# Window cleaning robot

**Who and why**
- For households with tall or outward-facing windows that are unsafe to clean by hand.
- A corded robot that holds itself to upright glass, moves over it on its own, and wets and scrubs it.

**Business**
- 50,000 a year, sold under several brands.
- Middle price: cost matters, but never ahead of staying on the glass.
- We mould plastics for small appliances and have our own toolroom. We have no two-shot presses. Final assembly is by hand with ordinary screwdrivers.

**Size and mass**
- At most 325 x 160 mm on the glass and 125 mm high.
- At most 1.4 kg dry.

**Work**
- Fits and turns on panes from 400 x 400 mm.
- Leaves at most 10 mm unwiped along a frame. Corners may be finished by hand.
- Carries at least 30 ml of water and can spray whichever way it hangs.
- Cloths come off for washing without tools.

**Safety**
- Holds its own weight plus a 1 N pull from the cord, on wet glass.
- Stays up for at least 15 minutes after a mains failure.
- If it does come off, it is caught, even after a free fall as long as its tether.
- The start button takes a 50 N push from a thumb.

**Environment**
- 0 to 40 °C, wet hands, spilt water.

**Must work with**
- Our stock adapter: 24 V DC, 3.75 A, 5.5 x 2.1 mm barrel plug. Rated input is 80 W.
- Our stock 2.4 GHz remote.

# The design

Heights are measured from the glass; x runs along the body from a point midway between the pads.

**What the glass asks for**

1. **Loads.** I plan on 1.2 kg, 36 g of water and 1 N from the cord: 13 N in all. A fall of the tether's own length sets the load on the anchor. Someone pulling the robot off with the suction on sets the load on the handle.

**Walking on two discs**

2. **Two round pads that take turns.** One stands while the other scrubs, and the body swings about the standing one.
   - A tracked robot in 325 x 160 mm also needs two gearmotors, yet it only drags its cloth, and its tracks run on wet glass.
   - A single 160 mm disc scrubs but cannot walk.
   - The pads are 145 mm across and 147 mm apart, which leaves 2 mm between them and makes the robot 292 mm long.

3. **Suction through the pads.** Pressure falls across the cloth between radius 48 and 66 mm, so the effective radius is about 57 mm. 3 kPa x 101 cm² = 30 N a pad. With an assumed friction of 0.67, each pad grips with 20 N and needs about 20 N x 57 mm = 1.15 N·m to scrub.

4. **Sharing the weight.** With the body level, the weight twists the standing pad with 12 N x 73.5 mm, and the cord, pulling at the near end, adds up to 1 N x 178.5 mm. That makes 1.06 N·m, close to all it can hold. The scrubbing pad therefore turns eight times as fast as the body swings, so that its friction carries part of the weight. I estimate that 0.5 N·m of the weight's share is left for the standing pad, besides the cord's. This needs testing first.

**Making 3 kPa, with and without mains**

5. **A small, fast fan in the middle.** A 70 mm impeller at 22,000 rpm has 78 m/s at its blade tips. 1.2 x 78² = 7.3 kPa, of which I count on 3.3 at the fan and 3.0 at the pads. At half the speed it would be about 140 mm across, but the drive motors start only 38 mm from the centre along the body.

6. **The motor stands up inside the handle.** It ends at 102 mm, under a cap whose top is at 110.6 mm. A flat brushless motor would be lower, but needs its own driver, and fingers need the handle's height anyway. The exhaust cools the motor and leaves through slots in the neck. The housing and impeller are glass-filled nylon for heat and speed.

7. **A 14.4 V winding.** The adapter feeds it in 60% pulses, and a four-cell pack runs it without a converter. A 24 V winding on 14.8 V would turn at about 62% and give 38% of the pressure: some 15 N of grip against 13 N.

**Turning a pad, and stopping it**

8. **Worm, then spur gears.** 46 x 65/12 = 249 to 1. A 14 W brushed motor gives 12.3 mN·m x 249 x 0.46 = 1.4 N·m at 30 rpm, against 1.15 needed; the current limit allows 2.2. Three spur stages would waste less, but a loaded pad could drive them backwards, so they would need a brake. The worm's 4.9° lead has to hold by friction; at a running efficiency of about 0.5 that is marginal, so it needs testing.

9. **Teeth and bearings.** At 2.2 N·m the output mesh carries 2.2/0.026 = 85 N over 10.2 mm, about 35 MPa in the acetal pinion. The 688 and 695 ball bearings on the steel output shaft see about 75 N each. A 683 bearing takes the worm's thrust of some 32 N.

10. **One moulding holds both gear trains and closes the duct.** The lower bearings, gear pins and motors then take their distances from one mould; the upper bearings sit in the lids. A 3 mm hole into the duct draws about 0.3 l/s of cooling air along each drive motor.

**Cloths that come off, air that does not leak**

11. **Ring and wheel.** The cloth is stretched over a ring that clips to the wheel with six 0.75 mm barbs. Six pointed keys find their way between 48 pointed teeth, so the ring goes on at any angle. Without two-shot presses, the seal between the turning wheel and the fixed air port is a separate silicone lip ring.

**Water at any angle**

12. **A weighted pickup and a loop.** A gravity feed fails when the sprayer is above the water. A pump sends water past two piezo mesh discs, one on each side, and back to the tank. The discs stand under little pressure, and air is swept out. The tank holds about 24 cm² x 15 mm = 36 ml.

**If it falls**

13. **A stretching rope.** 3 mm braided polyamide stretches 30% at its 1,471 N breaking load, so its stiffness is 4,900 N per unit of strain. The jerk is 13 + √(13² + 2 x 13 x 4,900) = 370 N. People may stand below the window, so the anchor plate is sized for twice that, 740 N. It is 3 mm steel and stands in slotted ribs of both shells. Carried by the inner two ribs alone, it sees 370 N x 5.2 mm / 23.4 mm³ = 82 MPa; at 2 mm it would see 185 MPa, more than I trust this soft steel with.

**Making it**

- Shells, handle, button, covers, wheels and cloth rings: ABS, injection moulded. 50,000 a year pays for a steel mould for each.
- Tank: smoked polycarbonate, so that the level shows; two mouldings, welded.
- Output gear: moulded nylon. Worm wheel: moulded acetal with hobbed teeth. Worm: turned brass.
- Wheel hubs: sintered stainless steel, moulded into the wheels. Output shafts: stainless steel, turned and milled.
- Wheel seals and fill plug: compression-moulded silicone. Cloths: microfibre, formed and hemmed.
- Anchor and motor plates: stamped galvanised steel. Gaskets: die-cut foam.
- Bought: motors, bearings, pins, pump, mesh discs, battery pack, radio, rope, DC socket, connectors and screws.

**Leads and tubes**

- No cable crosses a turning joint.
- Each kind of lead has its own connector family or pole count, so none fits another kind's socket.
- The supply and button leads have 80 mm to spare, so they are plugged in with the top shell held open.
- Outside the tank, water runs in 2 x 3.5 mm silicone tube.

**Assembly**

1. Screw both spray units into the chassis.
2. Build the gear trains on the duct cover, close them, and screw the cover down on its gasket.
3. Mount the fan on four rubber dampers.
4. Fit the tank with its pump, then the pack and main board; plug in.
5. Fit handle, button, rope and DC socket to the top shell; plug in its two leads.
6. Close the case with six screws from below.
7. Push in the fill plug; fit seals, wheels and cloths.

To open the case, take off the cloth rings and both wheels first.

**Check against the brief**

The model does not yet have ribs and shell walls that are shown to hold the rope's anchor at 740 N; the fall needs them before release.

- Size: met, 292 x 145 x 110.6 mm.
- Mass: met on the estimate of 1.2 kg; weigh the first samples.
- Panes from 400 mm: met, by short swings about one pad and then the other, which need little more than 292 mm. A full turn about one pad would sweep 439 mm.
- Strip along a frame: met at the sides and the far end, 6.5 mm from the pad's rim to its flat. At the near end the 3 mm rope comes out only 1.9 mm inside the rim and may hold the pad off a frame more than 54 mm deep; to be tested. About 37 mm stays unwiped in each corner, the price of round pads.
- Water: 36 ml, met. Spray at every angle: to be tested.
- Cloths without tools: none should be needed, as the barbs slope 45° on their way out. The pull this takes is still to be worked out, and tried with wet hands.
- Hold on wet glass: 40 N against 13 N with both pads standing. The friction, and the grip during a sweep, are to be tested.
- Mains failure: 0.65 Ah / 1.55 A = 25 minutes at best, and I expect 20. At 1.8 kPa both pads grip with 24 N. To be tested.
- Fall: not met yet. All that carries the jerk of 370 N must hold twice that, 740 N. The anchor plate does. Its ribs push on walls of 2.2 mm; how thick both must be has still to be worked out, and stronger ribs may leave sink marks in the shells. The rope's stop is ordered to hold 740 N. A plain knot at the snap hook can halve the rope's 1,471 N to 736 N, so the hook is tied on with a figure-eight loop, which usually keeps about three quarters, 1,100 N. The rope, both its ends and the ABS ribs are to be tested.
- 50 N on the button: its board sees 50 x 14.5 / 10.1 = 72 MPa, and FR4 breaks at about 340. The board's two screws share a pull of 50 x 25.5 / 11 = 116 N; their hold in the ABS and the switch are to be tested.
- Input: fan 47 W, drives 28 W, spray and pump 3.4 W and electronics 1.7 W make 80 W at rated loads, before the losses in diodes and converter: no margin. With the fan and both drives at their current limits, 52 and 41 W, the sum could reach 98 W, above the adapter's 90 W. The controller therefore measures the adapter's current and slows both drives in the same proportion, so that the scrubbing pad still carries its part of the weight, until the whole robot, losses included, draws at most 80 W. With the fan at its limit and some 2 W lost, 80 - 52 - 3.4 - 1.7 - 2 = 21 W are left for the drives; cleaning then takes longer. Met by this limit; the peaks are to be tested. Charging adds at least 4.5 W, so the controller keeps it for pauses.
- Adapter: its plug fits the socket; its current at those peaks would be 98 / 24 = 4.1 A against 3.75 A. With the robot held to 80 W it is 80 / 24 = 3.3 A: met, and to be tested with the peaks.
- Remote: not met yet. The main board has a 2.4 GHz radio at its far edge, clear of the motors, but it must speak the remote's protocol, which the brief does not give. Once that is known, the module is chosen by it; then to be tested.
- 0 to 40 °C: to be tested. Spilt water: four 3 mm drains let it out; to be tested. Wet hands: their grip on the smooth handle isn't shown; to be tested too.
- Final assembly with screwdrivers: not met yet. The DC socket's nut takes a 10 mm spanner, gears, bearings, worms and impeller are pressed on, and the tank, nozzles and impeller shroud are welded. Either these units arrive ready-made or the line gets a spanner, a press and a welder; I still have to ask which.
- Cost: not costed; parts, moulds and hand work must be priced before release. Brushed motors and a worm are cheap, but they cost life and more than half of the drive power.

design.py (build123d, millimetres) builds the pieces and their assembly, and ends with product, the parts list, where each made piece names the folder of its shop programs. Its other words: bodies: what moves as one, the first standing still; joins: how the copies of a body hold; joints: a tree, each at 0 in the pose drawn; holds_by: the pair that keeps a setting, or hand, or load; stops: copies that meet at the end of a range; couples: gears, screws, belts and cables; cables: drawn only; order: each copy with the way it comes from, and how far; show: about six seconds of the product at work; stands: false if it is held, hung or bolted down; mounted: what a wall, door or bench holds; yearly: how many are made in a year; spec: the ratings, loads, sizes and flows of such a product; drives: what moves each axis. Part 1 of 3:

FILE: design.py
"""X runs along the body, the fill plug at -x; z = 0 is the glass."""
import functools
import math

from build123d import *


# ---------------------------------------------------------------- sizes
DRAFT = 0.6  # degrees, on ribs, bosses and seats
SHELL, WALL, RIB = 2.2, 1.8, 1.3  # outer shells, inner mouldings, ribs
WALL_R, RIB_R = 1, 0.75  # inside corners of the mouldings: between walls, and at the roots of ribs, blades and thin walls
BOSS_D, PILOT_D, CLEAR_D = 6, 2.3, 3.4  # for 2.9 tapping screws
GASKET_T, GASKET_GAP = 2, 1.25  # foam as cut and as squeezed

# Pads, cloth rings and wheels
PAD_X, PAD_R, PAD_H, CLOTH = 73.5, 72.5, 13, 4
RING_R, RING_BORE_R, RING_TOP, LEDGE_R, LEDGE_Z = 55.7, 53.7, 20, 48, 6
CLIPS, CLIP_W, CLIP_ROOT, BARB = 6, 5, 6.5, 0.75
SKIRT_R, GROOVE_R = 48.9, 0.5  # the wheel's skirt shuts the vacuum off on the ring's ledge; the corners of the groove between it and the rim
SLIT_W = 1
NICK_ANGLE, NICK_Z, HEM_RIBS = 10.5, 17, 12
KEY_W, KEY_TOP, KEY_POINT, RIM_SLOTS, RIM_RAMP = 2, 11.8, 1.2, 48, 2.8  # pointed keys find the slots between the rim's pointed teeth at any angle
WHEEL_R, WHEEL_TOP, WHEEL_DISC_Z, WHEEL_EYE_R, WHEEL_RIB_Z, WHEEL_BOSS_D = 53.5, 17.6, 12, 17, 8, 17
HUB_D, HUB_Z, HUB_KEYS, HUB_KEY_W, HUB_KEY_R, HUB_PLAY = 11.4, (10.8, 18.2, 20), 12, 1.6, 6.9, 0.05  # steel hub in the wheel: foot, top of its keys, top
SPOKE_Z = (7, 16)  # deep enough for a hand that leans on the robot
SPOKE_W, SPOKE_END_W, SPOKE_TAPER_R = 3, 2, 23  # wide where they carry the torque between the air windows, slimmer under the disc
PORT_R, COLLAR_R, COLLAR_Z, LIP_R = 18, 20, 17, 25  # air port and its lip seal

# Body outline, chassis and top shell
END_X, END_R, WAIST, BELLY_WAIST, WAIST_TURN_X = 70, 65.5, 2.5, 0.5, 28
FLOOR_Z, SEAM_Z, RIM_Z, LIP_H = 21, 47.8, 62, 1.8
BELLY_INSET, BELLY_R, WALL_LEAN, BEVEL = 3.8, 8, 7, 48
CROWN_Z, CROWN_FALL, CROWN_RUN, CREASE_Y, SCOOP_CURVE = 84.8, 20.5, 132, 36, 0.012
# x, fall from the crown to the crease, extra slope of the scoop below the crease
DECK_ROWS = [(0, 1.5, 0.99), (20, 1.6, 0.92), (40, 1.7, 0.77), (60, 2.0, 0.58), (80, 2.5, 0.37), (100, 3.0, 0.18), (120, 3.6, 0.07), (140, 4.4, 0.03)]
PANEL_LINES, PANEL_LINE_Z = (225, 253), 26  # two fine grooves in the belly, as angles about the near end
CREASE_SCREWS = [(112, 33.7), (-112, -33.7)]  # their bosses stand under the creases
CASE_SCREWS = [CREASE_SCREWS[0], (115, -29.5), (-115, 29.5), CREASE_SCREWS[1], (27, 53.5), (27, -53.5)]
WELL_D, WELL_SEAT, WELL_TOP = 6.4, 2, 56.8
DRAINS, DRAIN_D = [(-121, 0), (121, 0), (-76, -48), (94, 42)], 3  # spilt water leaves at whichever end or side is lowest
LEAD_FORKS, LEAD_Y, LEAD_Z, POWER_WIRE = (-78, -54), 19.5, 69, 1.6  # hold the supply leads under the deck

# Safety rope: its stretch softens a fall, and its swaged stop bears on a steel plate that stands in slotted ribs of both shells
ROPE_D, STOP_D, STOP_L, FALL_NEWTONS = 3, 6.5, 8, 740  # twice the jerk of a fall
ANCHOR_X, ANCHOR_T, ANCHOR_W, ANCHOR_Z, ANCHOR_HOLE = -129.3, 3, 26, (42, 61), 3.4
ANCHOR_RIBS, ANCHOR_RIB = (-11.5, -5.2, 5.2, 11.5), 1.6

# Handle: rows of z, half length, half width
HANDLE_FULL = 3.6
NECK_ROWS = [(81.5, 42.4, 22.6), (85.2, 43.1, 23), (88.9, 44.9, 23.9), (92.6, 49.2, 26.2), (96.3, 53.2, 28.8), (100, 55, 30.4), (103.7, 55.5, 31)]
BLEND_H, BLEND_RUN = 1.4, 3.8  # the deck sweeps up to the neck
NECK_Z, CAP_Z, CAP_TOP, CAP_FALL, CAP_EDGE_R = NECK_ROWS[0][0], NECK_ROWS[-1][0], 110.6, (3.2, 2.4), 2.4
VENTS, VENT_PITCH, VENT_W, VENT_Z, VENT_SLANT = 10, 3.3, 1.3, (86, 95.6), 1.6
HANDLE_SCREWS, POST_TOP = [(x, y) for x in (-32, 32) for y in (-9, 9)], 94
THROAT = (47, 40)  # exhaust opening through deck and neck

# Fittings on the outside
BUTTON_X, BUTTON_D, BUTTON_PROUD, BUTTON_TRAVEL = 84.5, 20.5, 1.1, 0.25
SYMBOL_R, SYMBOL_W, SYMBOL_GAP, SYMBOL_H = 4.7, 1, 32, 0.3  # the open ring and bar that stand on the button
BUTTON_FLOAT = 0.35  # room over its flange, so that no sum of tolerances holds the key down
SOCKET_X, SOCKET_THREAD, SOCKET_NUT_AF, SOCKET_NUT_H = -105, 8, 10, 2  # DC socket for a 5.5 x 2.1 plug, M8 x 0.75
SEAT_DEPTH, SEAT_BACK = 0.15, 2.6  # flat seats on the curved deck, below its surface
SLEEVE_Z, SLEEVE_SEAT_X, SLEEVE_D, SLEEVE_BORE, SLEEVE_OUT, SLEEVE_COLLAR_D, SLEEVE_NECK_D = 55.6, -134.1, 5.6, 2.9, 10, 10, 6.4
NOZZLE_Z, NOZZLE_D, NOZZLE_TIP_Y, NOZZLE_SLANT = 40.7, 7, 64.3, 25
PLUG_AT, PLUG_D, PLUG_T, PLUG_LIFT, FILL_BORE = (-65.5, -24), 28, 2.2, 3.2, 13
FILL_NECK_D, WINDOW_W, WINDOW_RUN, WINDOW_ANGLE = 27.6, 17, 26.3, 213

# Air duct and the cover over it that carries drives and fan
DUCT_R, PLATE_Z, PLATE_TOP, INLET_R = 18.6, 31, 33, 12.5
PLATE_SCREWS = [(s * x, s * y) for s in (1, -1) for x, y in ((41.5, 25), (90, 29), (111.5, -13))]
PLATE_PEGS = [(-28, 25.5), (17, -25.5)]  # offset, so that the cover fits one way only
NIPPLE, BARB_D, BARB_BORE, BARB_L = (43.4, -12), 3.2, 1, 5  # spigots over which 2 mm silicone tube is stretched

# Pad drive, about the pad's axis
SPUR_M, PINION_TEETH, GEAR_TEETH, SPUR_SHIFT, SPUR_Z = 0.8, 12, 65, 0.3, (33.4, 44.2)
SPUR_ROOT_R = 0.3  # fillets at the roots of the moulded teeth
WORM_M, WORM_PD, WORM_WHEEL_TEETH, WORM_WHEEL_W, WORM_L = 0.6, 7, 46, 5, 12
SPUR_BACKLASH, WORM_BACKLASH = 0.18, 0.12  # each shared by the two of a pair
NYLON_SWELL = 0.008  # the output gear is moulded so much small, and grows to size as it takes up water
WORM_LEAD = math.pi * WORM_M
WORM_HELIX = math.degrees(math.atan(WORM_M / WORM_PD))
WORM_Y, WORM_Z = -41, 47.5
PIN_Y = WORM_Y + (WORM_PD + WORM_M * WORM_WHEEL_TEETH) / 2
PIN_X = math.sqrt((SPUR_M * (PINION_TEETH + GEAR_TEETH) / 2) ** 2 - PIN_Y ** 2)
PIN_D, PIN_L, PIN_Z, THRUST_Z = 3, 24, 28.4, (33.2, 49)
PIN_PLAY = 0.7  # over the pin's end, so that the cover seats on the longest ISO 2338 pin too
MOTOR_D, MOTOR_L, MOTOR_BOSS_D, MOTOR_SHAFT_D, MOTOR_HOLES, MOTOR_X, MOTOR_PLATE_T = 27.7, 38, 10, 2.3, 16, 2.5, 1.2  # 385 frame
SHAFT_D, WHEEL_AF, SHAFT_COLLAR_D, SHAFT_TOP_D = 8, 5, 10, 5
SQUARE_AF, SQUARE_D, SQUARE_TOP = 7, 9.2, 43  # the gear's seat: across flats, across its turned corners, height of its end
JOURNAL_FIT = 0.005  # k5 in the bearings' bores
SHAFT_Z = (11, 20, 32, 32.8, 44, 48)  # end, top of the wheel's flats, collar, gear seat, upper journal, top
LOWER_BEARING, UPPER_BEARING, TIP_BEARING = (8, 16, 5, 10.6), (5, 13, 4, 7.6), (3, 7, 3, 4.3)  # 688, 695 and 683: bore, outside, width, inner ring
WORM_NECK_D, WORM_BORE_L, WORM_TIP = 4.2, 10, (8.5, 13)  # from the worm's middle: the tip bearing's shoulder, the end
CLIP_GROOVE, CLIP_D, CLIP_T = 1.9, 4.5, 0.5  # DIN 6799
MOTOR_FLOAT, MOTOR_AIR = 0.35, 0.45  # the can floats along its axis, so that the tip bearing takes all thrust; air round the can
BLEED_AT, BLEED_D = (12, -7), 3  # the fan draws 0.3 l/s of cooling air along motor and worm, and through this hole into the duct
SEAT_LAND = 2.9  # the part of a moulded bearing seat that has no draft
CASE_R, CASE_WALL, CASE_DRAFT, WHEEL_ROOM_R, LID_TOP = 27.4, 1.6, 1, 15, WORM_Z + WALL
WHEEL_ROOM_TOP, PIN_HOLE_TOP = WORM_Z + WORM_WHEEL_W / 2 + 1, PIN_Z + PIN_L + PIN_PLAY
LID_SCREWS = [(30.4, 7), (-21.8, 22.3), (18, -51.3), (-28.5, -22.4)]
LID_POSTS, TIP_POST, BOARD_Z = [(-20.5, -11), (-18.5, 13.5)], (108.5, 14.5), 54.5

# Fan
FAN_R, FAN_Z, FAN_TOP, STACK_R, STACK_TOP, FAN_VANES = 41, PLATE_TOP + GASKET_GAP, 50.8, 26, 72.6, 7
FAN_MOTOR_D, FAN_MOTOR_L, FAN_BOSS_D, FAN_SHAFT_D, FAN_HOLES, FAN_MOTOR_Z = 35.8, 50, 13, 3.17, 25, 49  # 545 frame
IMPELLER_R, EYE_R, BLADES, IMPELLER_Z = 35, 14.5, 9, (34.6, 36, 42, 43.5)  # 78 m/s at the blades' tips make 3.3 kPa, of which 3 are left at the pads
LUG_R, LUG_T, DAMPER = 47.5, 2, (5.8, 8, 11)  # damper: bore, waist, flange
LUG_ANGLES = (60, 120, 240, 300)
DAMPER_H, WASHER_HEAD_T = 2 * GASKET_GAP + LUG_T, 0.8
GUIDE_R, GUIDE_TOP, GUIDE_ANGLES = 30, 66, (60, 120, 240, 300)  # fins that keep leads and tubes away from the exhaust seal

# Spray system
TANK_T, TANK_R = 1.5, 6
TANK_CORNERS = [(-48.5, -51), (-48.5, 4), (-89, 4), (-101, -16), (-101, -46), (-90, -52.5)]
TANK_OUTLET, TANK_RETURN, TANK_POST = (-87, -33), (-8, 62), (-73, -35.5)  # the return's y and z on the wall toward the fan
PICKUP_AT, PICKUP_ANGLE, PICKUP_D, PICKUP_L, PICKUP_SPIGOT = (-60, -6), 45, 7, 10, 4
TANK_EARS = [(-PAD_X - LID_POSTS[0][0], -LID_POSTS[0][1]), (-TIP_POST[0], -TIP_POST[1])]
PUMP_AT, PUMP_D, PUMP_L, PUMP_FEET, TUBE_D = (-54, -49, 37.5), 14, 24, [(-8.5, 11.5), (1.5, 11.5)], 3.5
DISC_D, DISC_T, DISC_Y, DISC_SEAL_T, DISC_SEAL_GAP, CHAMBER_D = 16, 0.6, 55.4, 1, 0.8, 9.6
HOLDER_D, HOLDER_Y, HOLDER_EAR = 19.6, (46, 53, 57.8), (14.5, 55)
HOLDER_BARBS, HOLDER_BARB_TIP = [(-2.7, 49.8), (2.7, 49.8)], 11.8

# Battery and boards
CELL_D, PACK_L, PACK_AT, PACK_PAD = 14.2, 52.5, (59, 43.7, 38.9), (36, 12)
BOARD_T, BOARD_BOX, BOARD_CORNER = 1.6, (30, 122, -23, 34), 16
BOARD_SCREWS = [(PAD_X + x, y) for x, y in LID_POSTS] + [TIP_POST]
KEY_BOARD_Z, KEY_BOARD_BOX, KEY_SCREWS, KEY_H = 65, (58, 92, -15, 15), [(70, -11), (70, 11)], 3.1
# JST families: pitch, length beyond the outer pins, width, socket height, mated height
JST = {"ZH": (1.5, 3, 3.5, 4.5, 5.6), "PH": (2, 3.9, 4.5, 6, 8), "EH": (2.5, 5, 3.8, 6, 8.1), "XH": (2.5, 4.9, 5.75, 7, 9.8), "VH": (3.96, 3.9, 8.5, 9.4, 14.5)}
# sockets on the main board: family, poles, x, y, angle. Each kind of lead has a family or pole count of its own, so that none mates with another kind's socket
SOCKETS = {"supply": ("VH", 3, 35.6, 27, 90), "battery": ("XH", 5, 88.5, 25, 0), "fan": ("VH", 2, 36, 15, 180),
           "near motor": ("EH", 2, 77.4, 24.5, 270), "far motor": ("EH", 2, 68, -19, 0), "pump": ("ZH", 2, 34.5, -4, 90),
           "front atomiser": ("PH", 2, 34.5, -19, 0), "rear atomiser": ("PH", 2, 34.5, -12.5, 0), "button": ("PH", 5, 97.6, 15, 0)}
KEY_SOCKET, SENSOR_AT, SENSOR_H = ("PH", 5, 64.5, 0), (45, 11), 9  # the button board's socket takes its plug from the side
RADIO_AT = (112, -5)  # its antenna lies at the board's far edge, clear of the motors

BOARD_TOP, KEY_BOARD_TOP = BOARD_Z + BOARD_T, KEY_BOARD_Z + BOARD_T
UP = (Align.CENTER, Align.CENTER, Align.MIN)
DRIVES = [Rot(0, 0, 180) * Pos(PAD_X, 0, 0), Pos(PAD_X, 0, 0)]  # near, far
LUGS = [(LUG_R * math.cos(math.radians(a)), LUG_R * math.sin(math.radians(a))) for a in LUG_ANGLES]
PUMP_SCREWS = [(PUMP_AT[0] + x, PUMP_AT[1] + y) for x, y in PUMP_FEET]
HOLDER_SCREWS = [(i * HOLDER_EAR[0], j * HOLDER_EAR[1]) for i in (-1, 1) for j in (-1, 1)]


# ---------------------------------------------------------------- features
def slope(degrees):
    return math.tan(math.radians(degrees))


def level(z):
    return Plane.XY.offset(z)


def at_drives(spots):
    """Points given about a pad's axis, at the near and the far drive."""
    return [(s * (PAD_X + x), s * y) for s in (-1, 1) for x, y in spots]


def boss(spots, d, root, tip, mode=Mode.ADD, draft=DRAFT):
    """Round bosses or cored holes along z, d across at the tip and wider at the root."""
    wide = d / 2 + abs(tip - root) * slope(draft)
    with Locations(*[(x, y, min(root, tip)) for x, y in spots]):
        Cone(*((wide, d / 2) if tip > root else (d / 2, wide)), abs(tip - root), align=UP, mode=mode)


def bore(spots, d, z0, z1, mode=Mode.SUBTRACT):
    """Straight holes or pins along z."""
    with Locations(*[(x, y, min(z0, z1)) for x, y in spots]):
        Cylinder(d / 2, abs(z1 - z0), align=UP, mode=mode)


def pilots(spots, mouth, floor):
    """Cored holes for the tapping screws, narrowing from their mouth."""
    boss(spots, PILOT_D - 2 * abs(floor - mouth) * slope(DRAFT), mouth, floor, Mode.SUBTRACT)


def drafted(sketch, root, tip, mode=Mode.ADD, draft=DRAFT):
    """The sketch, lying at z = root, extruded to z = tip and narrowing on its way."""
    faces = [Pos(0, 0, root) * (f if f.normal_at().Z * (tip - root) > 0 else -f) for f in sketch.faces()]
    extrude(faces, abs(tip - root), taper=draft, mode=mode)


def inside_corners(part, z=None):
    """The part's sharp hollow edges, or those of them that lie at height z."""
    sides = {}
    for face in part.faces():
        for edge in face.edges():
            if z is None or all(abs((edge @ t).Z - z) < 0.01 for t in (0, 0.5, 1)):
                sides.setdefault(edge, []).append(face)
    turn = lambda edge, a, b: a.normal_at(edge @ 0.5).cross(b.normal_at(edge @ 0.5)).dot(edge % 0.5)
    return ShapeList(edge for edge, faces in sides.items() if len(faces) == 2 and turn(edge, *faces) < -0.5)


def footed(part, z, way=1, r=RIB_R):
    """What stands on a floor at height z, with fillets round its feet; with way -1, what hangs from a ceiling there."""
    box = part.bounding_box(optimal=False)
    with BuildPart() as p:
        add(part)
        with Locations((box.center().X, box.center().Y, z - way * 2)):
            Box(box.size.X + 4 * r, box.size.Y + 4 * r, 4)
        fillet(inside_corners(p.part, z), r)
        split(bisect_by=level(z), keep=Keep.TOP if way > 0 else Keep.BOTTOM)
    return p.part


def rib(sketch, root, tip, draft=DRAFT):
    """A drafted rib or wall with fillets at its root."""
    with BuildPart(mode=Mode.PRIVATE) as one:
        drafted(sketch, root, tip, draft=draft)
    add(footed(one.part, root, math.copysign(1, tip - root)))


def post(spots, d, root, tip):
    """Round bosses with a fillet at the root."""
    with BuildPart(mode=Mode.PRIVATE) as one:
        boss([(0, 0)], d, root, tip)
    with Locations(*spots):
        add(footed(one.part, root, math.copysign(1, tip - root)))


def pocket(sketch, mouth, floor, draft=DRAFT):
    """A drafted pocket with fillets round its floor, and in its corners where these are square."""
    square = not sketch.edges().filter_by(GeomType.CIRCLE)
    with BuildPart(mode=Mode.PRIVATE) as room:
        drafted(sketch, mouth, floor, draft=draft)
        fillet([e for e in room.edges() if abs((e @ 0.5).Z - floor) < (abs(mouth - floor) - 0.01 if square else 0.01)], RIB_R)
    add(room.part, mode=Mode.SUBTRACT)


def blend_in(builder, ribs, r=RIB_R):
    """Ribs or bosses added to a curved wall, with fillets where they meet it."""
    add(ribs)
    fillet(builder.edges(Select.NEW), r)


def pads(boxes, r=0):
    """A sketch of rectangles (x0, x1, y0, y1)."""
    with BuildSketch() as s:
        for x0, x1, y0, y1 in boxes:
            with Locations(((x0 + x1) / 2, (y0 + y1) / 2)):
                RectangleRounded(x1 - x0, y1 - y0, r) if r else Rectangle(x1 - x0, y1 - y0)
    return s.sketch


def disc(spot, r):
    with BuildSketch() as s:
        with Locations(spot):
            Circle(r)
    return s.sketch


def spokes(r0, r1, width, count, start=0):
    """A sketch of radial ribs."""
    with BuildSketch() as s:
        with PolarLocations((r0 + r1) / 2, count, start):
            Rectangle(r1 - r0, width)
    return s.sketch


def turned(points, mode=Mode.ADD):
    """An outline of (radius, z), revolved about z."""
    with BuildSketch(Plane.XZ) as s:
        Polygon(*points, align=None)
    revolve(s.sketch, Axis.Z, mode=mode)


def flats(d, across):
    """A round with two flats."""
    with BuildSketch() as s:
        Circle(d / 2)
        Rectangle(2 * d, across, mode=Mode.INTERSECT)
    return s.sketch


def gear_seat(grow=0.0):
    """A square with turned corners."""
    with BuildSketch() as s:
        Circle(SQUARE_D / 2 + grow)
        Rectangle(SQUARE_AF + 2 * grow, SQUARE_AF + 2 * grow, mode=Mode.INTERSECT)
    return s.sketch


def polar(r, degrees):
    return r * math.cos(math.radians(degrees)), r * math.sin(math.radians(degrees))


def lead_in(spots, d, mouth, depth):
    """30 degree chamfers at the mouths of holes; depth is negative where the holes go down."""
    boss(spots, d, mouth, mouth + depth, Mode.SUBTRACT, 30)


def stadium(r):
    with BuildSketch() as s:
        SlotCenterToCenter(2 * PAD_X, 2 * r)
    return s.sketch


def gear_outline(module, teeth, backlash, shift=0.0, first=0.0):
    """20 degree involute teeth, the first of them at the angle first."""
    pitch, alpha = module * teeth / 2, math.radians(20)
    base, tip, root = pitch * math.cos(alpha), pitch + module * (1 + shift), pitch - module * (1.25 - shift)
    thick = module * (math.pi / 2 + 2 * shift * math.tan(alpha)) - backlash / 2
    involute = lambda a: math.tan(a) - a
    half = lambda r: thick / 2 / pitch + involute(alpha) - involute(math.acos(min(base / r, 1)))
    spot = lambda r, a: Vector(r * math.cos(a), r * math.sin(a))
    radii, edges = (root, (root + tip) / 2 + 0.1 * module, tip), []
    for k in range(teeth):
        a, b = (math.radians(first) + 2 * math.pi * (k + n) / teeth for n in (0, 1))
        rise, fall = [spot(r, a - half(r)) for r in radii], [spot(r, a + half(r)) for r in radii[::-1]]
        edges += [Edge.make_three_point_arc(*rise), Edge.make_line(rise[-1], fall[0]), Edge.make_three_point_arc(*fall), Edge.make_line(fall[-1], spot(root, b - half(root)))]
    return Face(Wire(edges))


def moulded_teeth(outline, low, high, way):
    """Spur teeth with round roots that narrow upward, or downward with way -1, and are true to size half way. A pair narrows opposite ways, so that its flanks lie parallel."""
    with BuildPart() as p:
        extrude(Pos(0, 0, low) * outline, high - low)
        fillet(p.edges().filter_by(Axis.Z).group_by(lambda e: math.hypot(e.center().X, e.center().Y))[0], SPUR_ROOT_R)
        draft(p.faces().filter_by(Plane.XY, reverse=True), level((low + high) / 2), way * DRAFT)
    return p.part


# ---------------------------------------------------------------- the skin
def plan(inset, z, waist=WAIST):
    """The body's outline at height z: two round ends joined by an S-curve into the waist."""
    turn = 2 * math.atan(waist / END_X)
    hollow, bulge = WAIST_TURN_X / math.sin(turn), (END_X - WAIST_TURN_X) / math.sin(turn)
    middle = lambda t: ((hollow + inset) * math.sin(t), END_R - waist + hollow - (hollow + inset) * math.cos(t))
    lobe = lambda s, t: (s * (END_X - (bulge - inset) * math.sin(t)), END_R - bulge + (bulge - inset) * math.cos(t))
    arcs = [(middle(-turn), middle(0), middle(turn)), (middle(turn), lobe(1, turn / 2), lobe(1, 0)),
            (lobe(1, 0), (END_X + END_R - inset, 0), (END_X, inset - END_R)), (lobe(-1, 0), lobe(-1, turn / 2), middle(-turn))]
    return Face(Wire([Edge.make_three_point_arc(*((s * x, s * y, z) for x, y in arc)) for s in (1, -1) for arc in arcs]))


def deck_section(x, camber, scoop, depth=0.0):
    """Crown height, crease y, and the slope and curvature of the scoop."""
    return CROWN_Z - CROWN_FALL * (x / CROWN_RUN) ** 2 - depth, CREASE_Y - 0.45 * depth, scoop + 2 * camber / CREASE_Y, scoop * SCOOP_CURVE - camber / CREASE_Y ** 2


def deck_z(x, y):
    a, b = next((a, b) for a, b in zip(DECK_ROWS, DECK_ROWS[1:]) if abs(x) <= b[0])
    row = [u + (v - u) * (abs(x) - a[0]) / (b[0] - a[0]) for u, v in zip(a, b)]
    crown, crease, fall, curve = deck_section(*row)
    out = abs(y) - crease
    return crown - row[1] * (y / crease) ** 2 if out < 0 else crown - row[1] - fall * out + curve * out ** 2


def on_deck(x, y, lift=0.0):
    """The plane that touches the deck at x, y, moved out by lift."""
    normal = (deck_z(x - 0.5, y) - deck_z(x + 0.5, y), deck_z(x, y - 0.5) - deck_z(x, y + 0.5), 1)
    return Plane((x, y, deck_z(x, y)), x_dir=(1, 0, -normal[0]), z_dir=normal).offset(lift)


@functools.cache
def deck(depth=0.0):
    """All that lies under the deck, or under a surface that much below it: the spine, its two creases and the scoops."""
    sections, run = [], 34
    for x, camber, scoop in [(-x, c, s) for x, c, s in DECK_ROWS[:0:-1]] + DECK_ROWS:
        crown, crease, fall, curve = deck_section(x, camber, scoop, depth)
        z = crown - camber
        side = lambda s: [(x, s * crease, z), (x, s * (crease + run / 2), z - fall * run / 2), (x, s * (crease + run), z - fall * run + curve * run ** 2)]
        foot = [side(1)[2], (x, crease + run, FLOOR_Z), (x, -crease - run, FLOOR_Z), side(-1)[2]]
        sections.append(Wire([Edge.make_bezier(*side(-1)[::-1]), Edge.make_bezier(side(-1)[0], (x, 0, crown + camber), side(1)[0]),
                              Edge.make_bezier(*side(1)), *(Edge.make_line(p, q) for p, q in zip(foot, foot[1:]))]))
    return Solid.make_loft(sections)


@functools.cache
def hood(depth=0.0):
    """The top shell's outer body, or the room that much inside it, which reaches below the seam."""
    low, rim = SEAM_Z - bool(depth), RIM_Z - 0.3 * depth
    inset = lambda z: depth + (z - SEAM_Z) * slope(WALL_LEAN)
    with BuildPart() as p:
        loft([plan(inset(low), low), plan(inset(rim), rim), plan(inset(rim) + 22 / slope(BEVEL), rim + 22), plan(inset(rim) + 19, rim + 30)], ruled=True)
        add(deck(depth), mode=Mode.INTERSECT)
    return p.part


@functools.cache
def belly(depth=0.0):
    """The chassis's outer body, or the room that much inside it."""
    with BuildPart() as p:
        loft([plan(BELLY_INSET + 0.87 * depth, FLOOR_Z + depth, BELLY_WAIST), plan(depth, SEAM_Z)], ruled=True)
        fillet(p.faces().sort_by(Axis.Z)[0].edges(), BELLY_R - depth)
    return p.part


def on_oval(degrees, length, width):
    """A point of an oval between an ellipse and a rectangle."""
    full = lambda v: math.copysign(abs(round(v, 9)) ** (2 / HANDLE_FULL), v)
    return Vector(length * full(math.cos(math.radians(degrees))), width * full(math.sin(math.radians(degrees))))


OVAL_TURNS = [90 * k + t for k in range(4) for t in (0, 5, 19, 45, 71, 85)]


def oval(z, length, width, inset=0.0):
    """A section of the handle."""
    points = [on_oval(t, length - inset, width - inset) + Vector(0, 0, z) for t in OVAL_TURNS]
    return Face(Wire([Edge.make_spline(points, periodic=True, parameters=list(range(len(points) + 1)))]))


def neck_blend():
    """The hollow blend round the handle's foot, in two halves."""
    sections = []
    for t in OVAL_TURNS + [0]:
        spot = lambda out: on_oval(t, *(size + out for size in NECK_ROWS[0][1:]))
        at = lambda out, up: spot(out) + Vector(0, 0, deck_z(spot(out).X, spot(out).Y) + up)
        corners = [at(BLEND_RUN, -0.1), at(BLEND_RUN, -0.8), at(-0.3, -0.8), at(-0.3, BLEND_H), at(1.2, BLEND_H)]
        sections.append(Wire([Edge.make_bezier(corners[-1], at(1.7, 0.2), corners[0]), *(Edge.make_line(p, q) for p, q in zip(corners, corners[1:]))]))
    half = len(OVAL_TURNS) // 2
    return [Solid.make_loft(sections[:half + 1]), Solid.make_loft(sections[half:])]


@functools.cache
def neck_body(depth=0.0):
    """The neck's outer body, or the room that much inside it."""
    rows = []
    for k, (z, length, width) in enumerate(NECK_ROWS):
        a, b = NECK_ROWS[max(k - 1, 0)], NECK_ROWS[min(k + 1, len(NECK_ROWS) - 1)]
        rows.append(oval(z, *(size - depth * math.hypot(1, (b[i] - a[i]) / (b[0] - a[0])) for i, size in ((1, length), (2, width)))))
    with BuildPart() as p:
        loft(rows)
    return p.part


@functools.cache
def dome(depth=0.0):
    """All that lies under the cap's crown."""
    sections = []
    for x in (-60, -30, 0, 30, 60):
        crown, wide = CAP_TOP - depth - CAP_FALL[0] * (x / NECK_ROWS[-1][1]) ** 2, 1.25 * NECK_ROWS[-1][2]
        fall = CAP_FALL[1] * 1.25 ** 2
        corners = [(x, wide, crown - fall), (x, wide, NECK_Z), (x, -wide, NECK_Z), (x, -wide, crown - fall)]
        sections.append(Wire([Edge.make_bezier(corners[3], (x, 0, crown + fall), corners[0]), *(Edge.make_line(p, q) for p, q in zip(corners, corners[1:]))]))
    return Solid.make_loft(sections)


def window(grow=0.0):
    """The level window, which runs out from the fill neck."""
    with BuildSketch() as s:
        with Locations(Location(PLUG_AT, WINDOW_ANGLE) * Pos(WINDOW_RUN / 2, 0)):
            SlotCenterToCenter(WINDOW_RUN, WINDOW_W + 2 * grow)
    return s.sketch


def throat():
    with BuildSketch() as s:
        Circle(THROAT[0] / 2)
        Rectangle(2 * THROAT[0], THROAT[1], mode=Mode.INTERSECT)
    return s.sketch


def vent_slots():
    """The slanted exhaust slots, right across the neck."""
    with BuildPart() as p:
        with BuildSketch(Plane.XZ):
            with Locations((VENT_SLANT / 2, sum(VENT_Z) / 2)), GridLocations(VENT_PITCH, 0, VENTS, 1):
                SlotOverall(math.hypot(VENT_SLANT, VENT_Z[1] - VENT_Z[0]), VENT_W, rotation=math.degrees(math.atan2(VENT_Z[1] - VENT_Z[0], VENT_SLANT)))
        extrude(amount=2 * NECK_ROWS[-1][2], both=True)
    return p.part


# ---------------------------------------------------------------- shells and handle
PACK_TOP, PACK_BOTTOM = PACK_AT[2] + CELL_D, PACK_AT[2] - CELL_D


def anchor_ribs(inner):
    return pads([(-END_X - END_R, inner, y - ANCHOR_RIB / 2, y + ANCHOR_RIB / 2) for y in ANCHOR_RIBS])


def anchor_slot(mouth, floor):
    """The slot for the rope's plate, with a lead-in."""
    way = math.copysign(1, floor - mouth)
    with BuildSketch(Plane.XZ) as s:
        side = lambda k: [(ANCHOR_X + ANCHOR_T / 2 + k * (ANCHOR_T / 2 + gap), z) for gap, z in ((0.02, floor), (0.12, mouth + way), (0.7, mouth), (0.7, mouth - way / 2))]
        Polygon(*side(-1), *side(1)[::-1], align=None)
    extrude(s.sketch, ANCHOR_W / 2 + 0.3, both=True, mode=Mode.SUBTRACT)


@functools.cache
def make_top_shell():
    high, neck = CROWN_Z + 5, NECK_ROWS[0][1:]
    with BuildPart() as ribs:  # what hangs from the deck
        drafted(pads([(PACK_AT[0] + x - 0.9, PACK_AT[0] + x + 0.9, PACK_AT[1] - 6, PACK_AT[1] + 6) for x in (-14, 0, 14)]), high - 10, PACK_TOP + GASKET_GAP, draft=0.5)
        boss([spot for spot in CASE_SCREWS if spot not in CREASE_SCREWS], BOSS_D, high, WELL_TOP)
        boss(KEY_SCREWS, BOSS_D, high, KEY_BOARD_Z + BOARD_T)
        drafted(pads([(KEY_BOARD_BOX[0] + 1, x, y - 0.7, y + 0.7) for x, y in KEY_SCREWS]), high - 9, KEY_BOARD_Z + BOARD_T, draft=0.5)  # hold the board's tail down against a thumb
        drafted(anchor_ribs(ANCHOR_X + ANCHOR_T + 3), RIM_Z + 6, SEAM_Z + LIP_H + 0.7, draft=0.5)
        anchor_slot(SEAM_Z + LIP_H + 0.7, ANCHOR_Z[1] + 0.2)
        drafted(pads([(x - 0.8, x + 0.8, LEAD_Y - 4, LEAD_Y + 4) for x in LEAD_FORKS]), CROWN_Z - 4, LEAD_Z - 2.5, draft=0.5)
        drafted(pads([(LEAD_FORKS[0] - 2, LEAD_FORKS[1] + 2, LEAD_Y - 1.1 * POWER_WIRE, LEAD_Y + 1.1 * POWER_WIRE)]), LEAD_Z - 3, LEAD_Z + 1, Mode.SUBTRACT, 0.5)
        add(hood(SHELL / 2), mode=Mode.INTERSECT)
    with BuildPart() as seats:  # of the exhaust seal, the handle, the button and the socket
        post([(0, 0)], 2 * STACK_R - 0.1, NECK_Z - 2, STACK_TOP + GASKET_GAP)
        extrude(oval(NECK_Z - 2, *neck, -2), 10, dir=(0, 0, -1), mode=Mode.INTERSECT)  # its fillet runs out at the edge of the recess's floor
        loft([oval(NECK_Z - 2, *neck, -2), oval(high, *neck, -2.3)], ruled=True)
        boss([(0, 0)], 2 * STACK_R, high, STACK_TOP + GASKET_GAP)
        pocket(disc((0, 0), STACK_R - WALL + 0.07), STACK_TOP, NECK_Z - 2)
        for x, d in ((BUTTON_X, BUTTON_D + 6), (SOCKET_X, SOCKET_THREAD + 7)):
            boss([(x, 0)], d, high, deck_z(x, 0) - 7)
            with Locations(on_deck(x, 0, -SEAT_BACK - 3)):
                Cylinder(d / 2 + 1.5, 6, mode=Mode.SUBTRACT)
            bore([(x, 0)], d + 1, deck_z(x, 0) - 8, deck_z(x, 0) - 6)
        boss(CREASE_SCREWS, BOSS_D, high, WELL_TOP)
        add(hood(SHELL / 2), mode=Mode.INTERSECT)
    with BuildPart() as room:
        add(hood(SHELL))
        fillet(room.edges().sort_by(SortBy.LENGTH)[-2:], WALL_R)  # under the two creases
    with BuildPart() as p:
        add(hood())
        add(room.part, mode=Mode.SUBTRACT)
        blend_in(p, ribs.part)
        loft([plan(0.98, SEAM_Z - 1), plan(1.22, SEAM_Z + LIP_H + 0.3)], ruled=True, mode=Mode.SUBTRACT)  # rebate for the chassis's lip
        add([seats.part, *neck_blend()])
        loft([oval(NECK_Z, *neck, -0.15), oval(high, *neck, -1.4)], ruled=True, mode=Mode.SUBTRACT)  # the handle's recess
        extrude(Pos(0, 0, NECK_Z - 2.5) * throat(), 3, mode=Mode.SUBTRACT)
        bore(HANDLE_SCREWS, CLEAR_D, NECK_Z - 3, NECK_Z + 1)
        for spots, mouth in ((CASE_SCREWS, WELL_TOP), (KEY_SCREWS, KEY_BOARD_Z + BOARD_T)):
            for x, y in spots:
                pilots([(x, y)], mouth, deck_z(x, y) - SHELL)
        drafted(window(0.35), RIM_Z - 1, high, Mode.SUBTRACT, 0.5)
        boss([PLUG_AT], FILL_NECK_D, RIM_Z + 8, high, Mode.SUBTRACT, 1)
        bore([(BUTTON_X, 0)], BUTTON_D + 0.4, KEY_BOARD_Z, high)
        with BuildSketch(level(KEY_BOARD_Z - 5)):
            with Locations((SOCKET_X + SEAT_BACK / 8, 0)):
                SlotOverall(SOCKET_THREAD + 1.1, SOCKET_THREAD + 0.2)
        extrude(amount=20, mode=Mode.SUBTRACT)
        with Locations(on_deck(SOCKET_X, 0, -SEAT_DEPTH)):
            Cone(6, 7, 2, align=UP, mode=Mode.SUBTRACT)
        with Locations(Plane((SLEEVE_SEAT_X, 0, SLEEVE_Z), z_dir=(-1, 0, 0))):
            Cylinder(SLEEVE_NECK_D / 2, 8, mode=Mode.SUBTRACT)
            Cylinder(SLEEVE_COLLAR_D / 2 + 0.1, 3, align=UP, mode=Mode.SUBTRACT)
    return p.part


@functools.cache
def make_chassis():
    low, floor, axes = FLOOR_Z + 0.5, FLOOR_Z + SHELL, [(-PAD_X, 0), (PAD_X, 0)]
    px, py, _ = PACK_AT
    with BuildPart() as duct:
        drafted(stadium(DUCT_R + WALL + 0.1), low, PLATE_Z - GASKET_GAP)
        drafted(stadium(DUCT_R), PLATE_Z, floor - 0.5, Mode.SUBTRACT)
    with BuildPart() as inside:  # what stands on the floor
        add(footed(duct.part, floor))
        post(PLATE_SCREWS + PLATE_PEGS, BOSS_D, floor, PLATE_Z)
        ends = [(px + s * (PACK_L / 2 + 1.1) - 0.8, px + s * (PACK_L / 2 + 1.1) + 0.8, py - 9, py + 1) for s in (-1, 1)]
        rib(pads(ends + [(px - 12, px + 16, py - CELL_D - 1.9, py - CELL_D - 0.3)]), floor, PLATE_Z - 0.5)  # the battery's cradle
        rib(pads([(x - RIB / 2, x + RIB / 2, s * 34.5 - 14.7, s * 34.5 + 14.7) for x in (-8, 8) for s in (-1, 1)]), floor, floor + 4)
    with BuildPart() as wells:
        post(CASE_SCREWS, WELL_D + 3, floor, WELL_TOP)
        post(HOLDER_SCREWS, BOSS_D, floor, NOZZLE_Z - 1)
        drafted(Pos(*TANK_POST) * spokes(0, 3.3, 1.9, 4), low, BOARD_Z, draft=0.5)  # bears the thumb that pushes the fill plug in
        add(belly(SHELL / 2) + Solid.extrude(plan(SHELL, SEAM_Z - 1), (0, 0, WELL_TOP - SEAM_Z + 1)), mode=Mode.INTERSECT)
    with BuildPart() as anchor:
        drafted(anchor_ribs(ANCHOR_X + ANCHOR_T + 5), low, SEAM_Z - 1.2, draft=0.5)
        anchor_slot(SEAM_Z - 1.2, ANCHOR_Z[0])
        add(belly(SHELL / 2), mode=Mode.INTERSECT)
    with BuildPart() as lip:
        loft([plan(1.15, SEAM_Z), plan(1.29, SEAM_Z + LIP_H)], ruled=True)
        extrude(plan(SHELL, SEAM_Z), LIP_H, dir=(0, 0, 1), mode=Mode.SUBTRACT)
    with BuildPart() as p:
        add(belly())
        add(belly(SHELL), mode=Mode.SUBTRACT)
        blend_in(p, anchor.part)
        add([lip.part, inside.part, wells.part])
        post(axes, 2 * COLLAR_R, FLOOR_Z, COLLAR_Z)
        boss(axes, 2 * PORT_R, floor + 1, COLLAR_Z, Mode.SUBTRACT)
        boss(CASE_SCREWS, WELL_D, FLOOR_Z - 1, WELL_TOP - WELL_SEAT, Mode.SUBTRACT)
        bore(CASE_SCREWS, CLEAR_D, WELL_TOP - WELL_SEAT, WELL_TOP)
        boss(PLATE_PEGS, 2.95, PLATE_Z, floor, Mode.SUBTRACT)
        pilots(PLATE_SCREWS, PLATE_Z, floor - 0.6)
        pilots(HOLDER_SCREWS, NOZZLE_Z - 1, floor + 1.5)
        with BuildSketch(level(FLOOR_Z)):  # slots that let in cooling air and let out the sounder's tone
            with Locations((19, -38), (19, 38)), GridLocations(3.5, 0, 4, 1):
                SlotOverall(10, 1.5, rotation=90)
        extrude(amount=SHELL, mode=Mode.SUBTRACT)
        bore(DRAINS, DRAIN_D, FLOOR_Z - 1, floor + 1)
        for s in (-1, 1):
            with Locations(Plane((0, s * (END_R - WAIST - 1), NOZZLE_Z), z_dir=(0, s, 0))):
                Cylinder(NOZZLE_D / 2 + 0.15, 5, mode=Mode.SUBTRACT)
        for angle in PANEL_LINES:
            foot = END_R - BELLY_INSET * (SEAM_Z - PANEL_LINE_Z) / (SEAM_Z - FLOOR_Z)
            vees = [Face(Wire.make_polygon([(r - 0.3, 0, z), (r + 0.3, -0.6, z), (r + 0.3, 0.6, z)])) for r, z in ((foot, PANEL_LINE_Z), (END_R - 0.1, SEAM_Z - 0.7))]
            loft([Location((-END_X, 0, 0), angle) * vee for vee in vees], ruled=True, mode=Mode.SUBTRACT)
    return p.part


@functools.cache
def make_handle_neck():
    with BuildPart() as room:
        add(neck_body(2))
        split(bisect_by=level(NECK_Z + 2))
    with BuildPart() as p:
        add(neck_body())
        add(room.part, mode=Mode.SUBTRACT)
        add(vent_slots(), mode=Mode.SUBTRACT)
        extrude(Pos(0, 0, NECK_Z) * throat(), 2.01, mode=Mode.SUBTRACT)
        boss(HANDLE_SCREWS, BOSS_D + 0.4, NECK_Z + 2, POST_TOP)
        boss(HANDLE_SCREWS, CLEAR_D, NECK_Z, POST_TOP, Mode.SUBTRACT)
    return p.part


@functools.cache
def make_handle_cap():
    size = NECK_ROWS[-1][1:]
    with BuildPart() as room:
        loft([oval(CAP_Z - 1, *size, 1.9), oval(CAP_TOP + 1, *size, 3)], ruled=True)
        add(dome(2.6), mode=Mode.INTERSECT)
    with BuildPart() as inside:  # bosses, and tabs that centre the cap in the neck
        boss(HANDLE_SCREWS, BOSS_D - 0.2, CAP_TOP, POST_TOP)
        tabs = [(s * (size[0] - 4.1) - 1.7, s * (size[0] - 4.1) + 1.7, -RIB / 2, RIB / 2) for s in (-1, 1)]
        tabs += [(x - RIB / 2, x + RIB / 2, *sorted(s * (size[1] - n) for n in (2.6, 6))) for x in (-20, 20) for s in (-1, 1)]
        drafted(pads(tabs), CAP_TOP, CAP_Z - 1)
        add(dome(1), mode=Mode.INTERSECT)
    with BuildPart() as p:
        loft([oval(CAP_Z, *size), oval(CAP_TOP + 1, *size, 0.8)], ruled=True)
        add(dome(), mode=Mode.INTERSECT)
        fillet(p.faces().sort_by(Axis.Z)[-1].edges(), CAP_EDGE_R)
        add(room.part, mode=Mode.SUBTRACT)
        add(inside.part)
        pilots(HANDLE_SCREWS, POST_TOP, CAP_TOP - 3.4)
    return p.part


def button_face(lift=0.0):
    """The deck's plane at the button, about the button's own origin."""
    return Plane(Pos(-BUTTON_X, 0, -deck_z(BUTTON_X, 0)) * on_deck(BUTTON_X, 0, lift).location)


@functools.cache
def make_power_button():
    r, foot = BUTTON_D / 2, KEY_BOARD_Z + BOARD_T + KEY_H - deck_z(BUTTON_X, 0)
    flange, rim = -SEAT_BACK - BUTTON_FLOAT, 0.1
    with BuildPart() as crown:  # a flat rim round a low dome
        with BuildSketch(Plane.XZ):
            with BuildLine():
                Polyline((r - 4, BUTTON_PROUD), (0, BUTTON_PROUD), (0, flange - 1.1), (r + 2, flange - 1.1), (r + 2, rim), (r - 1, rim))
                TangentArc((r - 4, BUTTON_PROUD), (r - 1, rim), tangent=(1, 0))
            make_face()
        revolve(axis=Axis.Z)
    with BuildPart() as room:
        boss([(0, 0)], BUTTON_D - 3, -8, 4)
        split(bisect_by=button_face(-0.7), keep=Keep.BOTTOM)
    with BuildPart() as p:
        boss([(0, 0)], BUTTON_D - 0.1, -8, 4)
        add(button_face().location * crown.part, mode=Mode.INTERSECT)
        with BuildSketch(button_face(flange)):
            Circle(r + 1.8)
        extrude(amount=1.1, dir=(0, 0, -1))  # flange that keeps it under the deck
        with BuildSketch(button_face(BUTTON_PROUD)):
            SlotArc(Edge.make_three_point_arc(*(polar(SYMBOL_R, a) for a in (SYMBOL_GAP, 180, -SYMBOL_GAP))), SYMBOL_W)
            SlotCenterPoint((0.7 * SYMBOL_R, 0), (1.15 * SYMBOL_R, 0), SYMBOL_W)
        extrude(amount=SYMBOL_H, dir=(0, 0, 1))
        add(room.part, mode=Mode.SUBTRACT)
        boss([(0, 0)], 2.2, 0, foot)
    return p.part


@functools.cache
def make_rope_sleeve():
    r, neck, collar, grip = SLEEVE_D / 2, SLEEVE_NECK_D / 2, SLEEVE_COLLAR_D / 2, 2.25
    with BuildPart() as p:
        turned([(SLEEVE_BORE / 2, SLEEVE_OUT), (SLEEVE_BORE / 2, -grip - 2), (neck - 0.5, -grip - 2), (neck + 0.5, -grip - 0.4), (neck + 0.5, -grip), (neck, -grip),
                (neck, 0), (collar, 0), (collar, 1.8), (r, 1.8), (r, SLEEVE_OUT)])
        fillet([e for e in p.edges().filter_by(GeomType.CIRCLE) if abs(e.radius - collar) < 0.01 and e.center().Z > 1], 1.6)
        fillet([e for e in p.edges().filter_by(GeomType.CIRCLE) if abs(e.radius - r) < 0.01], 0.4)
    return p.part


def make_rope_anchor():
    """In the flat, about the rope's hole."""
    with BuildPart() as p:
        with BuildSketch():
            add(pads([(-ANCHOR_W / 2, ANCHOR_W / 2, *(z - SLEEVE_Z for z in ANCHOR_Z))], 1))
            Circle(ANCHOR_HOLE / 2, mode=Mode.SUBTRACT)
        extrude(amount=ANCHOR_T)
    return p.part


# ---------------------------------------------------------------- pads and wheels
@functools.cache
def make_pad():
    bend_r, mid = PAD_R - PAD_H / 2, PAD_H / 2
    with BuildPart() as p:
        with BuildSketch(Plane.XZ):
            with BuildLine():
                Polyline((bend_r, CLOTH), (0, CLOTH), (0, 0), (bend_r, 0))
                ThreePointArc((bend_r, 0), (PAD_R, mid), (bend_r, PAD_H))
                Line((bend_r, PAD_H), (RING_R, PAD_H))
                RadiusArc((RING_R, PAD_H), (RING_R + CLOTH, PAD_H - CLOTH), -CLOTH)  # the hem turns up against the ring
                Line((RING_R + CLOTH, PAD_H - CLOTH), (bend_r, PAD_H - CLOTH))
                ThreePointArc((bend_r, PAD_H - CLOTH), (PAD_R - CLOTH, mid), (bend_r, CLOTH))
            make_face()
        revolve(axis=Axis.Z)
    return p.part


BARB_Z = WHEEL_TOP + 0.05 + BARB


def radial(outline, r0, r1, count, start, mode=Mode.ADD):
    """An outline of (along the rim, z), extruded outward from r0 to r1 at even angles."""
    with BuildPart(mode=Mode.PRIVATE) as one:
        with BuildSketch(Plane.YZ.offset(r0)):
            Polygon(*outline, align=None)
        extrude(amount=r1 - r0, dir=(1, 0, 0))
    with PolarLocations(0, count, start):
        add(one.part, mode=mode)


@functools.cache
def make_cloth_ring():
    bend_r, top, lean = PAD_R - PAD_H / 2, PAD_H - CLOTH, (RING_TOP - LEDGE_Z) * slope(DRAFT)
    with BuildPart() as p:
        with BuildSketch(Plane.XZ) as s:
            with BuildLine():
                Polyline((bend_r, top), (bend_r - 0.1, LEDGE_Z), (RING_R + 0.05, LEDGE_Z), (RING_R - lean, RING_TOP), (RING_BORE_R + 0.5, RING_TOP), (RING_BORE_R + 0.05, RING_TOP - 0.6),
                         (RING_BORE_R - lean, LEDGE_Z), (LEDGE_R, LEDGE_Z), (LEDGE_R, CLOTH), (bend_r, CLOTH))
                ThreePointArc((bend_r, CLOTH), (PAD_R - CLOTH, PAD_H / 2), (bend_r, top))
            make_face()
            fillet(s.vertices().filter_by(lambda v: abs(v.Y - LEDGE_Z) < 0.01 and v.X > LEDGE_R + 1), WALL_R)
        revolve(axis=Axis.Z)
        drafted(spokes(RING_R - 0.5, bend_r + 0.5, RIB, HEM_RIBS, 15), LEDGE_Z - 0.5, top - 0.1)  # under the hem
        key = [(-KEY_W / 2 - 0.05, LEDGE_Z - 0.5), (KEY_W / 2 + 0.05, LEDGE_Z - 0.5), (KEY_W / 2, KEY_TOP - KEY_POINT), (0, KEY_TOP), (-KEY_W / 2, KEY_TOP - KEY_POINT)]
        radial(key, WHEEL_R - 3, RING_BORE_R + 0.5, CLIPS, 30)  # keys that take the wheel's torque
        turned([(LEDGE_R, LEDGE_Z), (WHEEL_R - 3, LEDGE_Z), (WHEEL_R - 2.85, KEY_TOP + 1), (LEDGE_R, KEY_TOP + 1)], Mode.SUBTRACT)
        tip, back = WHEEL_R - BARB, RING_BORE_R + 0.8
        for k in range(CLIPS):  # barbs with a 34 degree lead-in and a 45 degree way out, so that the ring comes off for washing
            with BuildSketch(Plane.XZ.rotated((0, 0, 360 * k / CLIPS))):
                Polygon((back, BARB_Z + tip - back), (back, RING_TOP - 0.1), (tip + 0.8, RING_TOP - 0.1), (tip, BARB_Z + 0.3), (tip, BARB_Z), align=None)
            extrude(amount=CLIP_W / 2, both=True)
        with BuildSketch() as slits:
            with PolarLocations(RING_R - 1, CLIPS), GridLocations(0, CLIP_W + SLIT_W, 1, 2):
                Rectangle(6, SLIT_W + 0.2)
        drafted(slits.sketch, RING_TOP + 0.5, CLIP_ROOT, Mode.SUBTRACT, 0.5)
        for s in (-1, 1):
            drafted(spokes(RING_BORE_R - 1, RING_R + 1, SLIT_W + 0.1, CLIPS, s * NICK_ANGLE), RING_TOP + 0.5, NICK_Z, Mode.SUBTRACT)
    return p.part


def hub_body():
    """The steel hub without its bore."""
    foot, key_top, top = HUB_Z
    with BuildPart() as p:
        bore([(0, 0)], HUB_D, foot, top, Mode.ADD)
        extrude(Pos(0, 0, foot) * spokes(HUB_D / 2 - 1, HUB_KEY_R, HUB_KEY_W, HUB_KEYS), key_top - foot)
    return p.part

@functools.cache
def make_wheel_hub():
    """The wheel screw clamps it against the shoulders of the shaft's flats.."""
    foot, _, top = HUB_Z
    with BuildPart() as p:
        add(hub_body())
        extrude(Pos(0, 0, foot) * flats(SHAFT_D + HUB_PLAY, WHEEL_AF + HUB_PLAY), top - foot, mode=Mode.SUBTRACT)
        drafted(flats(SHAFT_D + HUB_PLAY + 0.6, WHEEL_AF + HUB_PLAY + 0.6), top, top - 0.35, Mode.SUBTRACT, 45)
    return p.part


def wheel_windows():
    """The air windows between boss, spokes and eye, with round corners."""
    with BuildSketch() as s:
        Circle(WHEEL_EYE_R)
        Circle(WHEEL_BOSS_D / 2, mode=Mode.SUBTRACT)
        add(spokes(0, WHEEL_EYE_R + 1, SPOKE_W, CLIPS), mode=Mode.SUBTRACT)
        fillet(s.vertices(), WALL_R)
    return s.sketch


@functools.cache
def make_wheel():
    disc_top, rim_low, boss_top = WHEEL_DISC_Z + 2, LEDGE_Z + 0.3, HUB_Z[2] - 0.4
    slot, pitch = KEY_W / 2 + 0.2, math.pi * (WHEEL_R - 0.5) / RIM_SLOTS
    mid, eye = WHEEL_DISC_Z + 1, WHEEL_EYE_R + WALL  # a low rim round the eye ties the spokes' tops together
    with BuildSketch() as arms:
        side = [(0, SPOKE_W / 2), (eye, SPOKE_W / 2), (SPOKE_TAPER_R, SPOKE_END_W / 2), (SKIRT_R, SPOKE_END_W / 2)]
        with PolarLocations(0, CLIPS):
            Polygon(*[(x, -y) for x, y in side], *side[::-1], align=None)
    with BuildPart() as p:
        with BuildSketch(Plane.XZ) as s:
            skirt = [(SKIRT_R - 0.73, WHEEL_DISC_Z), (SKIRT_R - 0.6, LEDGE_Z), (SKIRT_R + 0.6, LEDGE_Z), (SKIRT_R + 0.73, WHEEL_DISC_Z)]  # suction presses it on the ring's ledge
            Polygon((0, WHEEL_DISC_Z), *skirt, (WHEEL_R - 2.6, WHEEL_DISC_Z), (WHEEL_R - 2.5, rim_low), (WHEEL_R - 0.9, rim_low), (WHEEL_R, WHEEL_TOP),
                    (WHEEL_R - 1.9, WHEEL_TOP), (WHEEL_R - 2, disc_top), (eye, disc_top), (eye - 0.1, SPOKE_Z[1]), (0, SPOKE_Z[1]), align=None)
            for corner, radius in (((WHEEL_R - 2, disc_top), WALL_R), ((eye, disc_top), RIB_R), (skirt[-1], GROOVE_R), ((WHEEL_R - 2.6, WHEEL_DISC_Z), GROOVE_R)):
                fillet(s.vertices().sort_by_distance(corner)[0], radius)
        revolve(axis=Axis.Z)
        drafted(arms.sketch, mid, SPOKE_Z[0])
        drafted(spokes(WHEEL_EYE_R + 8, SKIRT_R, RIB, 2 * CLIPS, 15), mid, WHEEL_RIB_Z)  # keep the cloth off the disc
        fillet([e for e in inside_corners(p.part) if e.length > 3 or abs((e @ 0.5).Z - WHEEL_DISC_Z) < 0.01], RIB_R)
        boss([(0, 0)], WHEEL_BOSS_D + 3 * WALL_R, mid, SPOKE_Z[0])  # the windows cut it to size
        boss([(0, 0)], WHEEL_BOSS_D - 0.2, SPOKE_Z[1], boss_top)
        for end in (SPOKE_Z[0] - 1, SPOKE_Z[1]):
            drafted(wheel_windows(), mid, end, Mode.SUBTRACT, -DRAFT)
        boss([(0, 0)], HUB_D - 1, SPOKE_Z[0], HUB_Z[0], Mode.SUBTRACT)
        add(hub_body(), mode=Mode.SUBTRACT)
        half = [(pitch, rim_low - 0.1), (pitch, rim_low), (slot + 0.04, rim_low + RIM_RAMP), (slot, WHEEL_DISC_Z)]
        radial(half + [(-y, z) for y, z in half[::-1]], WHEEL_R - 3.2, WHEEL_R + 1, RIM_SLOTS, 0, Mode.SUBTRACT)
    return p.part


@functools.cache
def make_wheel_seal():
    r, face = COLLAR_R - 0.45, WHEEL_DISC_Z + 2
    with BuildPart() as p:  # stretched over the collar; the lip is drawn 0.4 into the wheel that it presses on
        turned([(r + RIB_R, FLOOR_Z), (r, FLOOR_Z - RIB_R), (r, COLLAR_Z + 0.2), (LIP_R - 0.6, face - 0.4), (LIP_R, face - 0.4), (LIP_R, face + 0.25), (r + 2.3, COLLAR_Z + 0.1), (r + 2.2, FLOOR_Z)])
    return p.part


# ---------------------------------------------------------------- pad drives
MOTOR_ROOM, WORM_ROOM_END = MOTOR_D / 2 + MOTOR_AIR + 0.05, PIN_X + WORM_L / 2 + 1
TIP_X, TIP_END = PIN_X + WORM_TIP[0], PIN_X + WORM_TIP[1] + 0.6
# the tip bearing's split seat, as radius, from x, to x: the shoulders on each side of it, and the seat itself
TIP_SEAT = [(TIP_BEARING[1] / 2 - 0.6, WORM_ROOM_END - 1, TIP_END), (TIP_BEARING[1] / 2, TIP_X - 0.05, TIP_X + TIP_BEARING[2] + 0.05)]
TIP_CORE_TOP = WORM_Z - TIP_BEARING[1] / 2 - WALL


def drive_plan(grow=0.0):
    """The rooms of output gear, worm wheel, motor and worm."""
    side = MOTOR_ROOM + grow
    return [disc((0, 0), CASE_R + grow), disc((PIN_X, PIN_Y), WHEEL_ROOM_R + grow),
            pads([(MOTOR_X - MOTOR_L - MOTOR_FLOAT - grow, MOTOR_X + 4.3 + grow, WORM_Y - side, WORM_Y + side + 0.8)], 0.6 + grow if grow else 0),
            pads([(MOTOR_X, WORM_ROOM_END + grow, WORM_Y - 6 - grow, PIN_Y)], 1.5 + grow)]


def case_outline(grow, ear_r):
    """The gear case's outside: its rooms, the tip bearing's pedestal and the screws' ears, with rounded notches between them."""
    side = TIP_BEARING[1] / 2 + 0.15 + grow
    with BuildSketch() as s:
        add(drive_plan(grow) + [pads([(PIN_X, TIP_END + grow, WORM_Y - side, WORM_Y + side)], grow)])
        with Locations(*LID_SCREWS):
            Circle(ear_r)
        offset(amount=WALL_R)
        offset(amount=-WALL_R)
    return s.sketch


def tip_cores(grow=0.0):
    """The hollows in the pedestals of both tip bearings."""
    (x0, y0), (x1, y1) = (PAD_X + TIP_X + 0.2 - grow, WORM_Y - 3.3 - grow), (PAD_X + TIP_END - 0.2 + grow, WORM_Y + 3.3 + grow)
    return pads([(x0, x1, y0, y1), (-x1, -x0, -y1, -y0)])


def along_worm(steps, root, tip, mode=Mode.ADD):
    """Round rooms or humps (radius, from x, to x) about the worm's axis, between two heights; their ends have draft."""
    for r, x0, x1 in steps:
        with BuildPart(mode=Mode.PRIVATE) as one:
            with Locations(Plane((x0 - 1, WORM_Y, WORM_Z), x_dir=(0, 0, root - tip), z_dir=(1, 0, 0))):
                Cylinder(r, x1 - x0 + 2, align=UP)
            drafted(pads([(x0, x1, WORM_Y - 20, WORM_Y + 20)]), root, tip, Mode.INTERSECT)
        add(one.part, mode=mode)
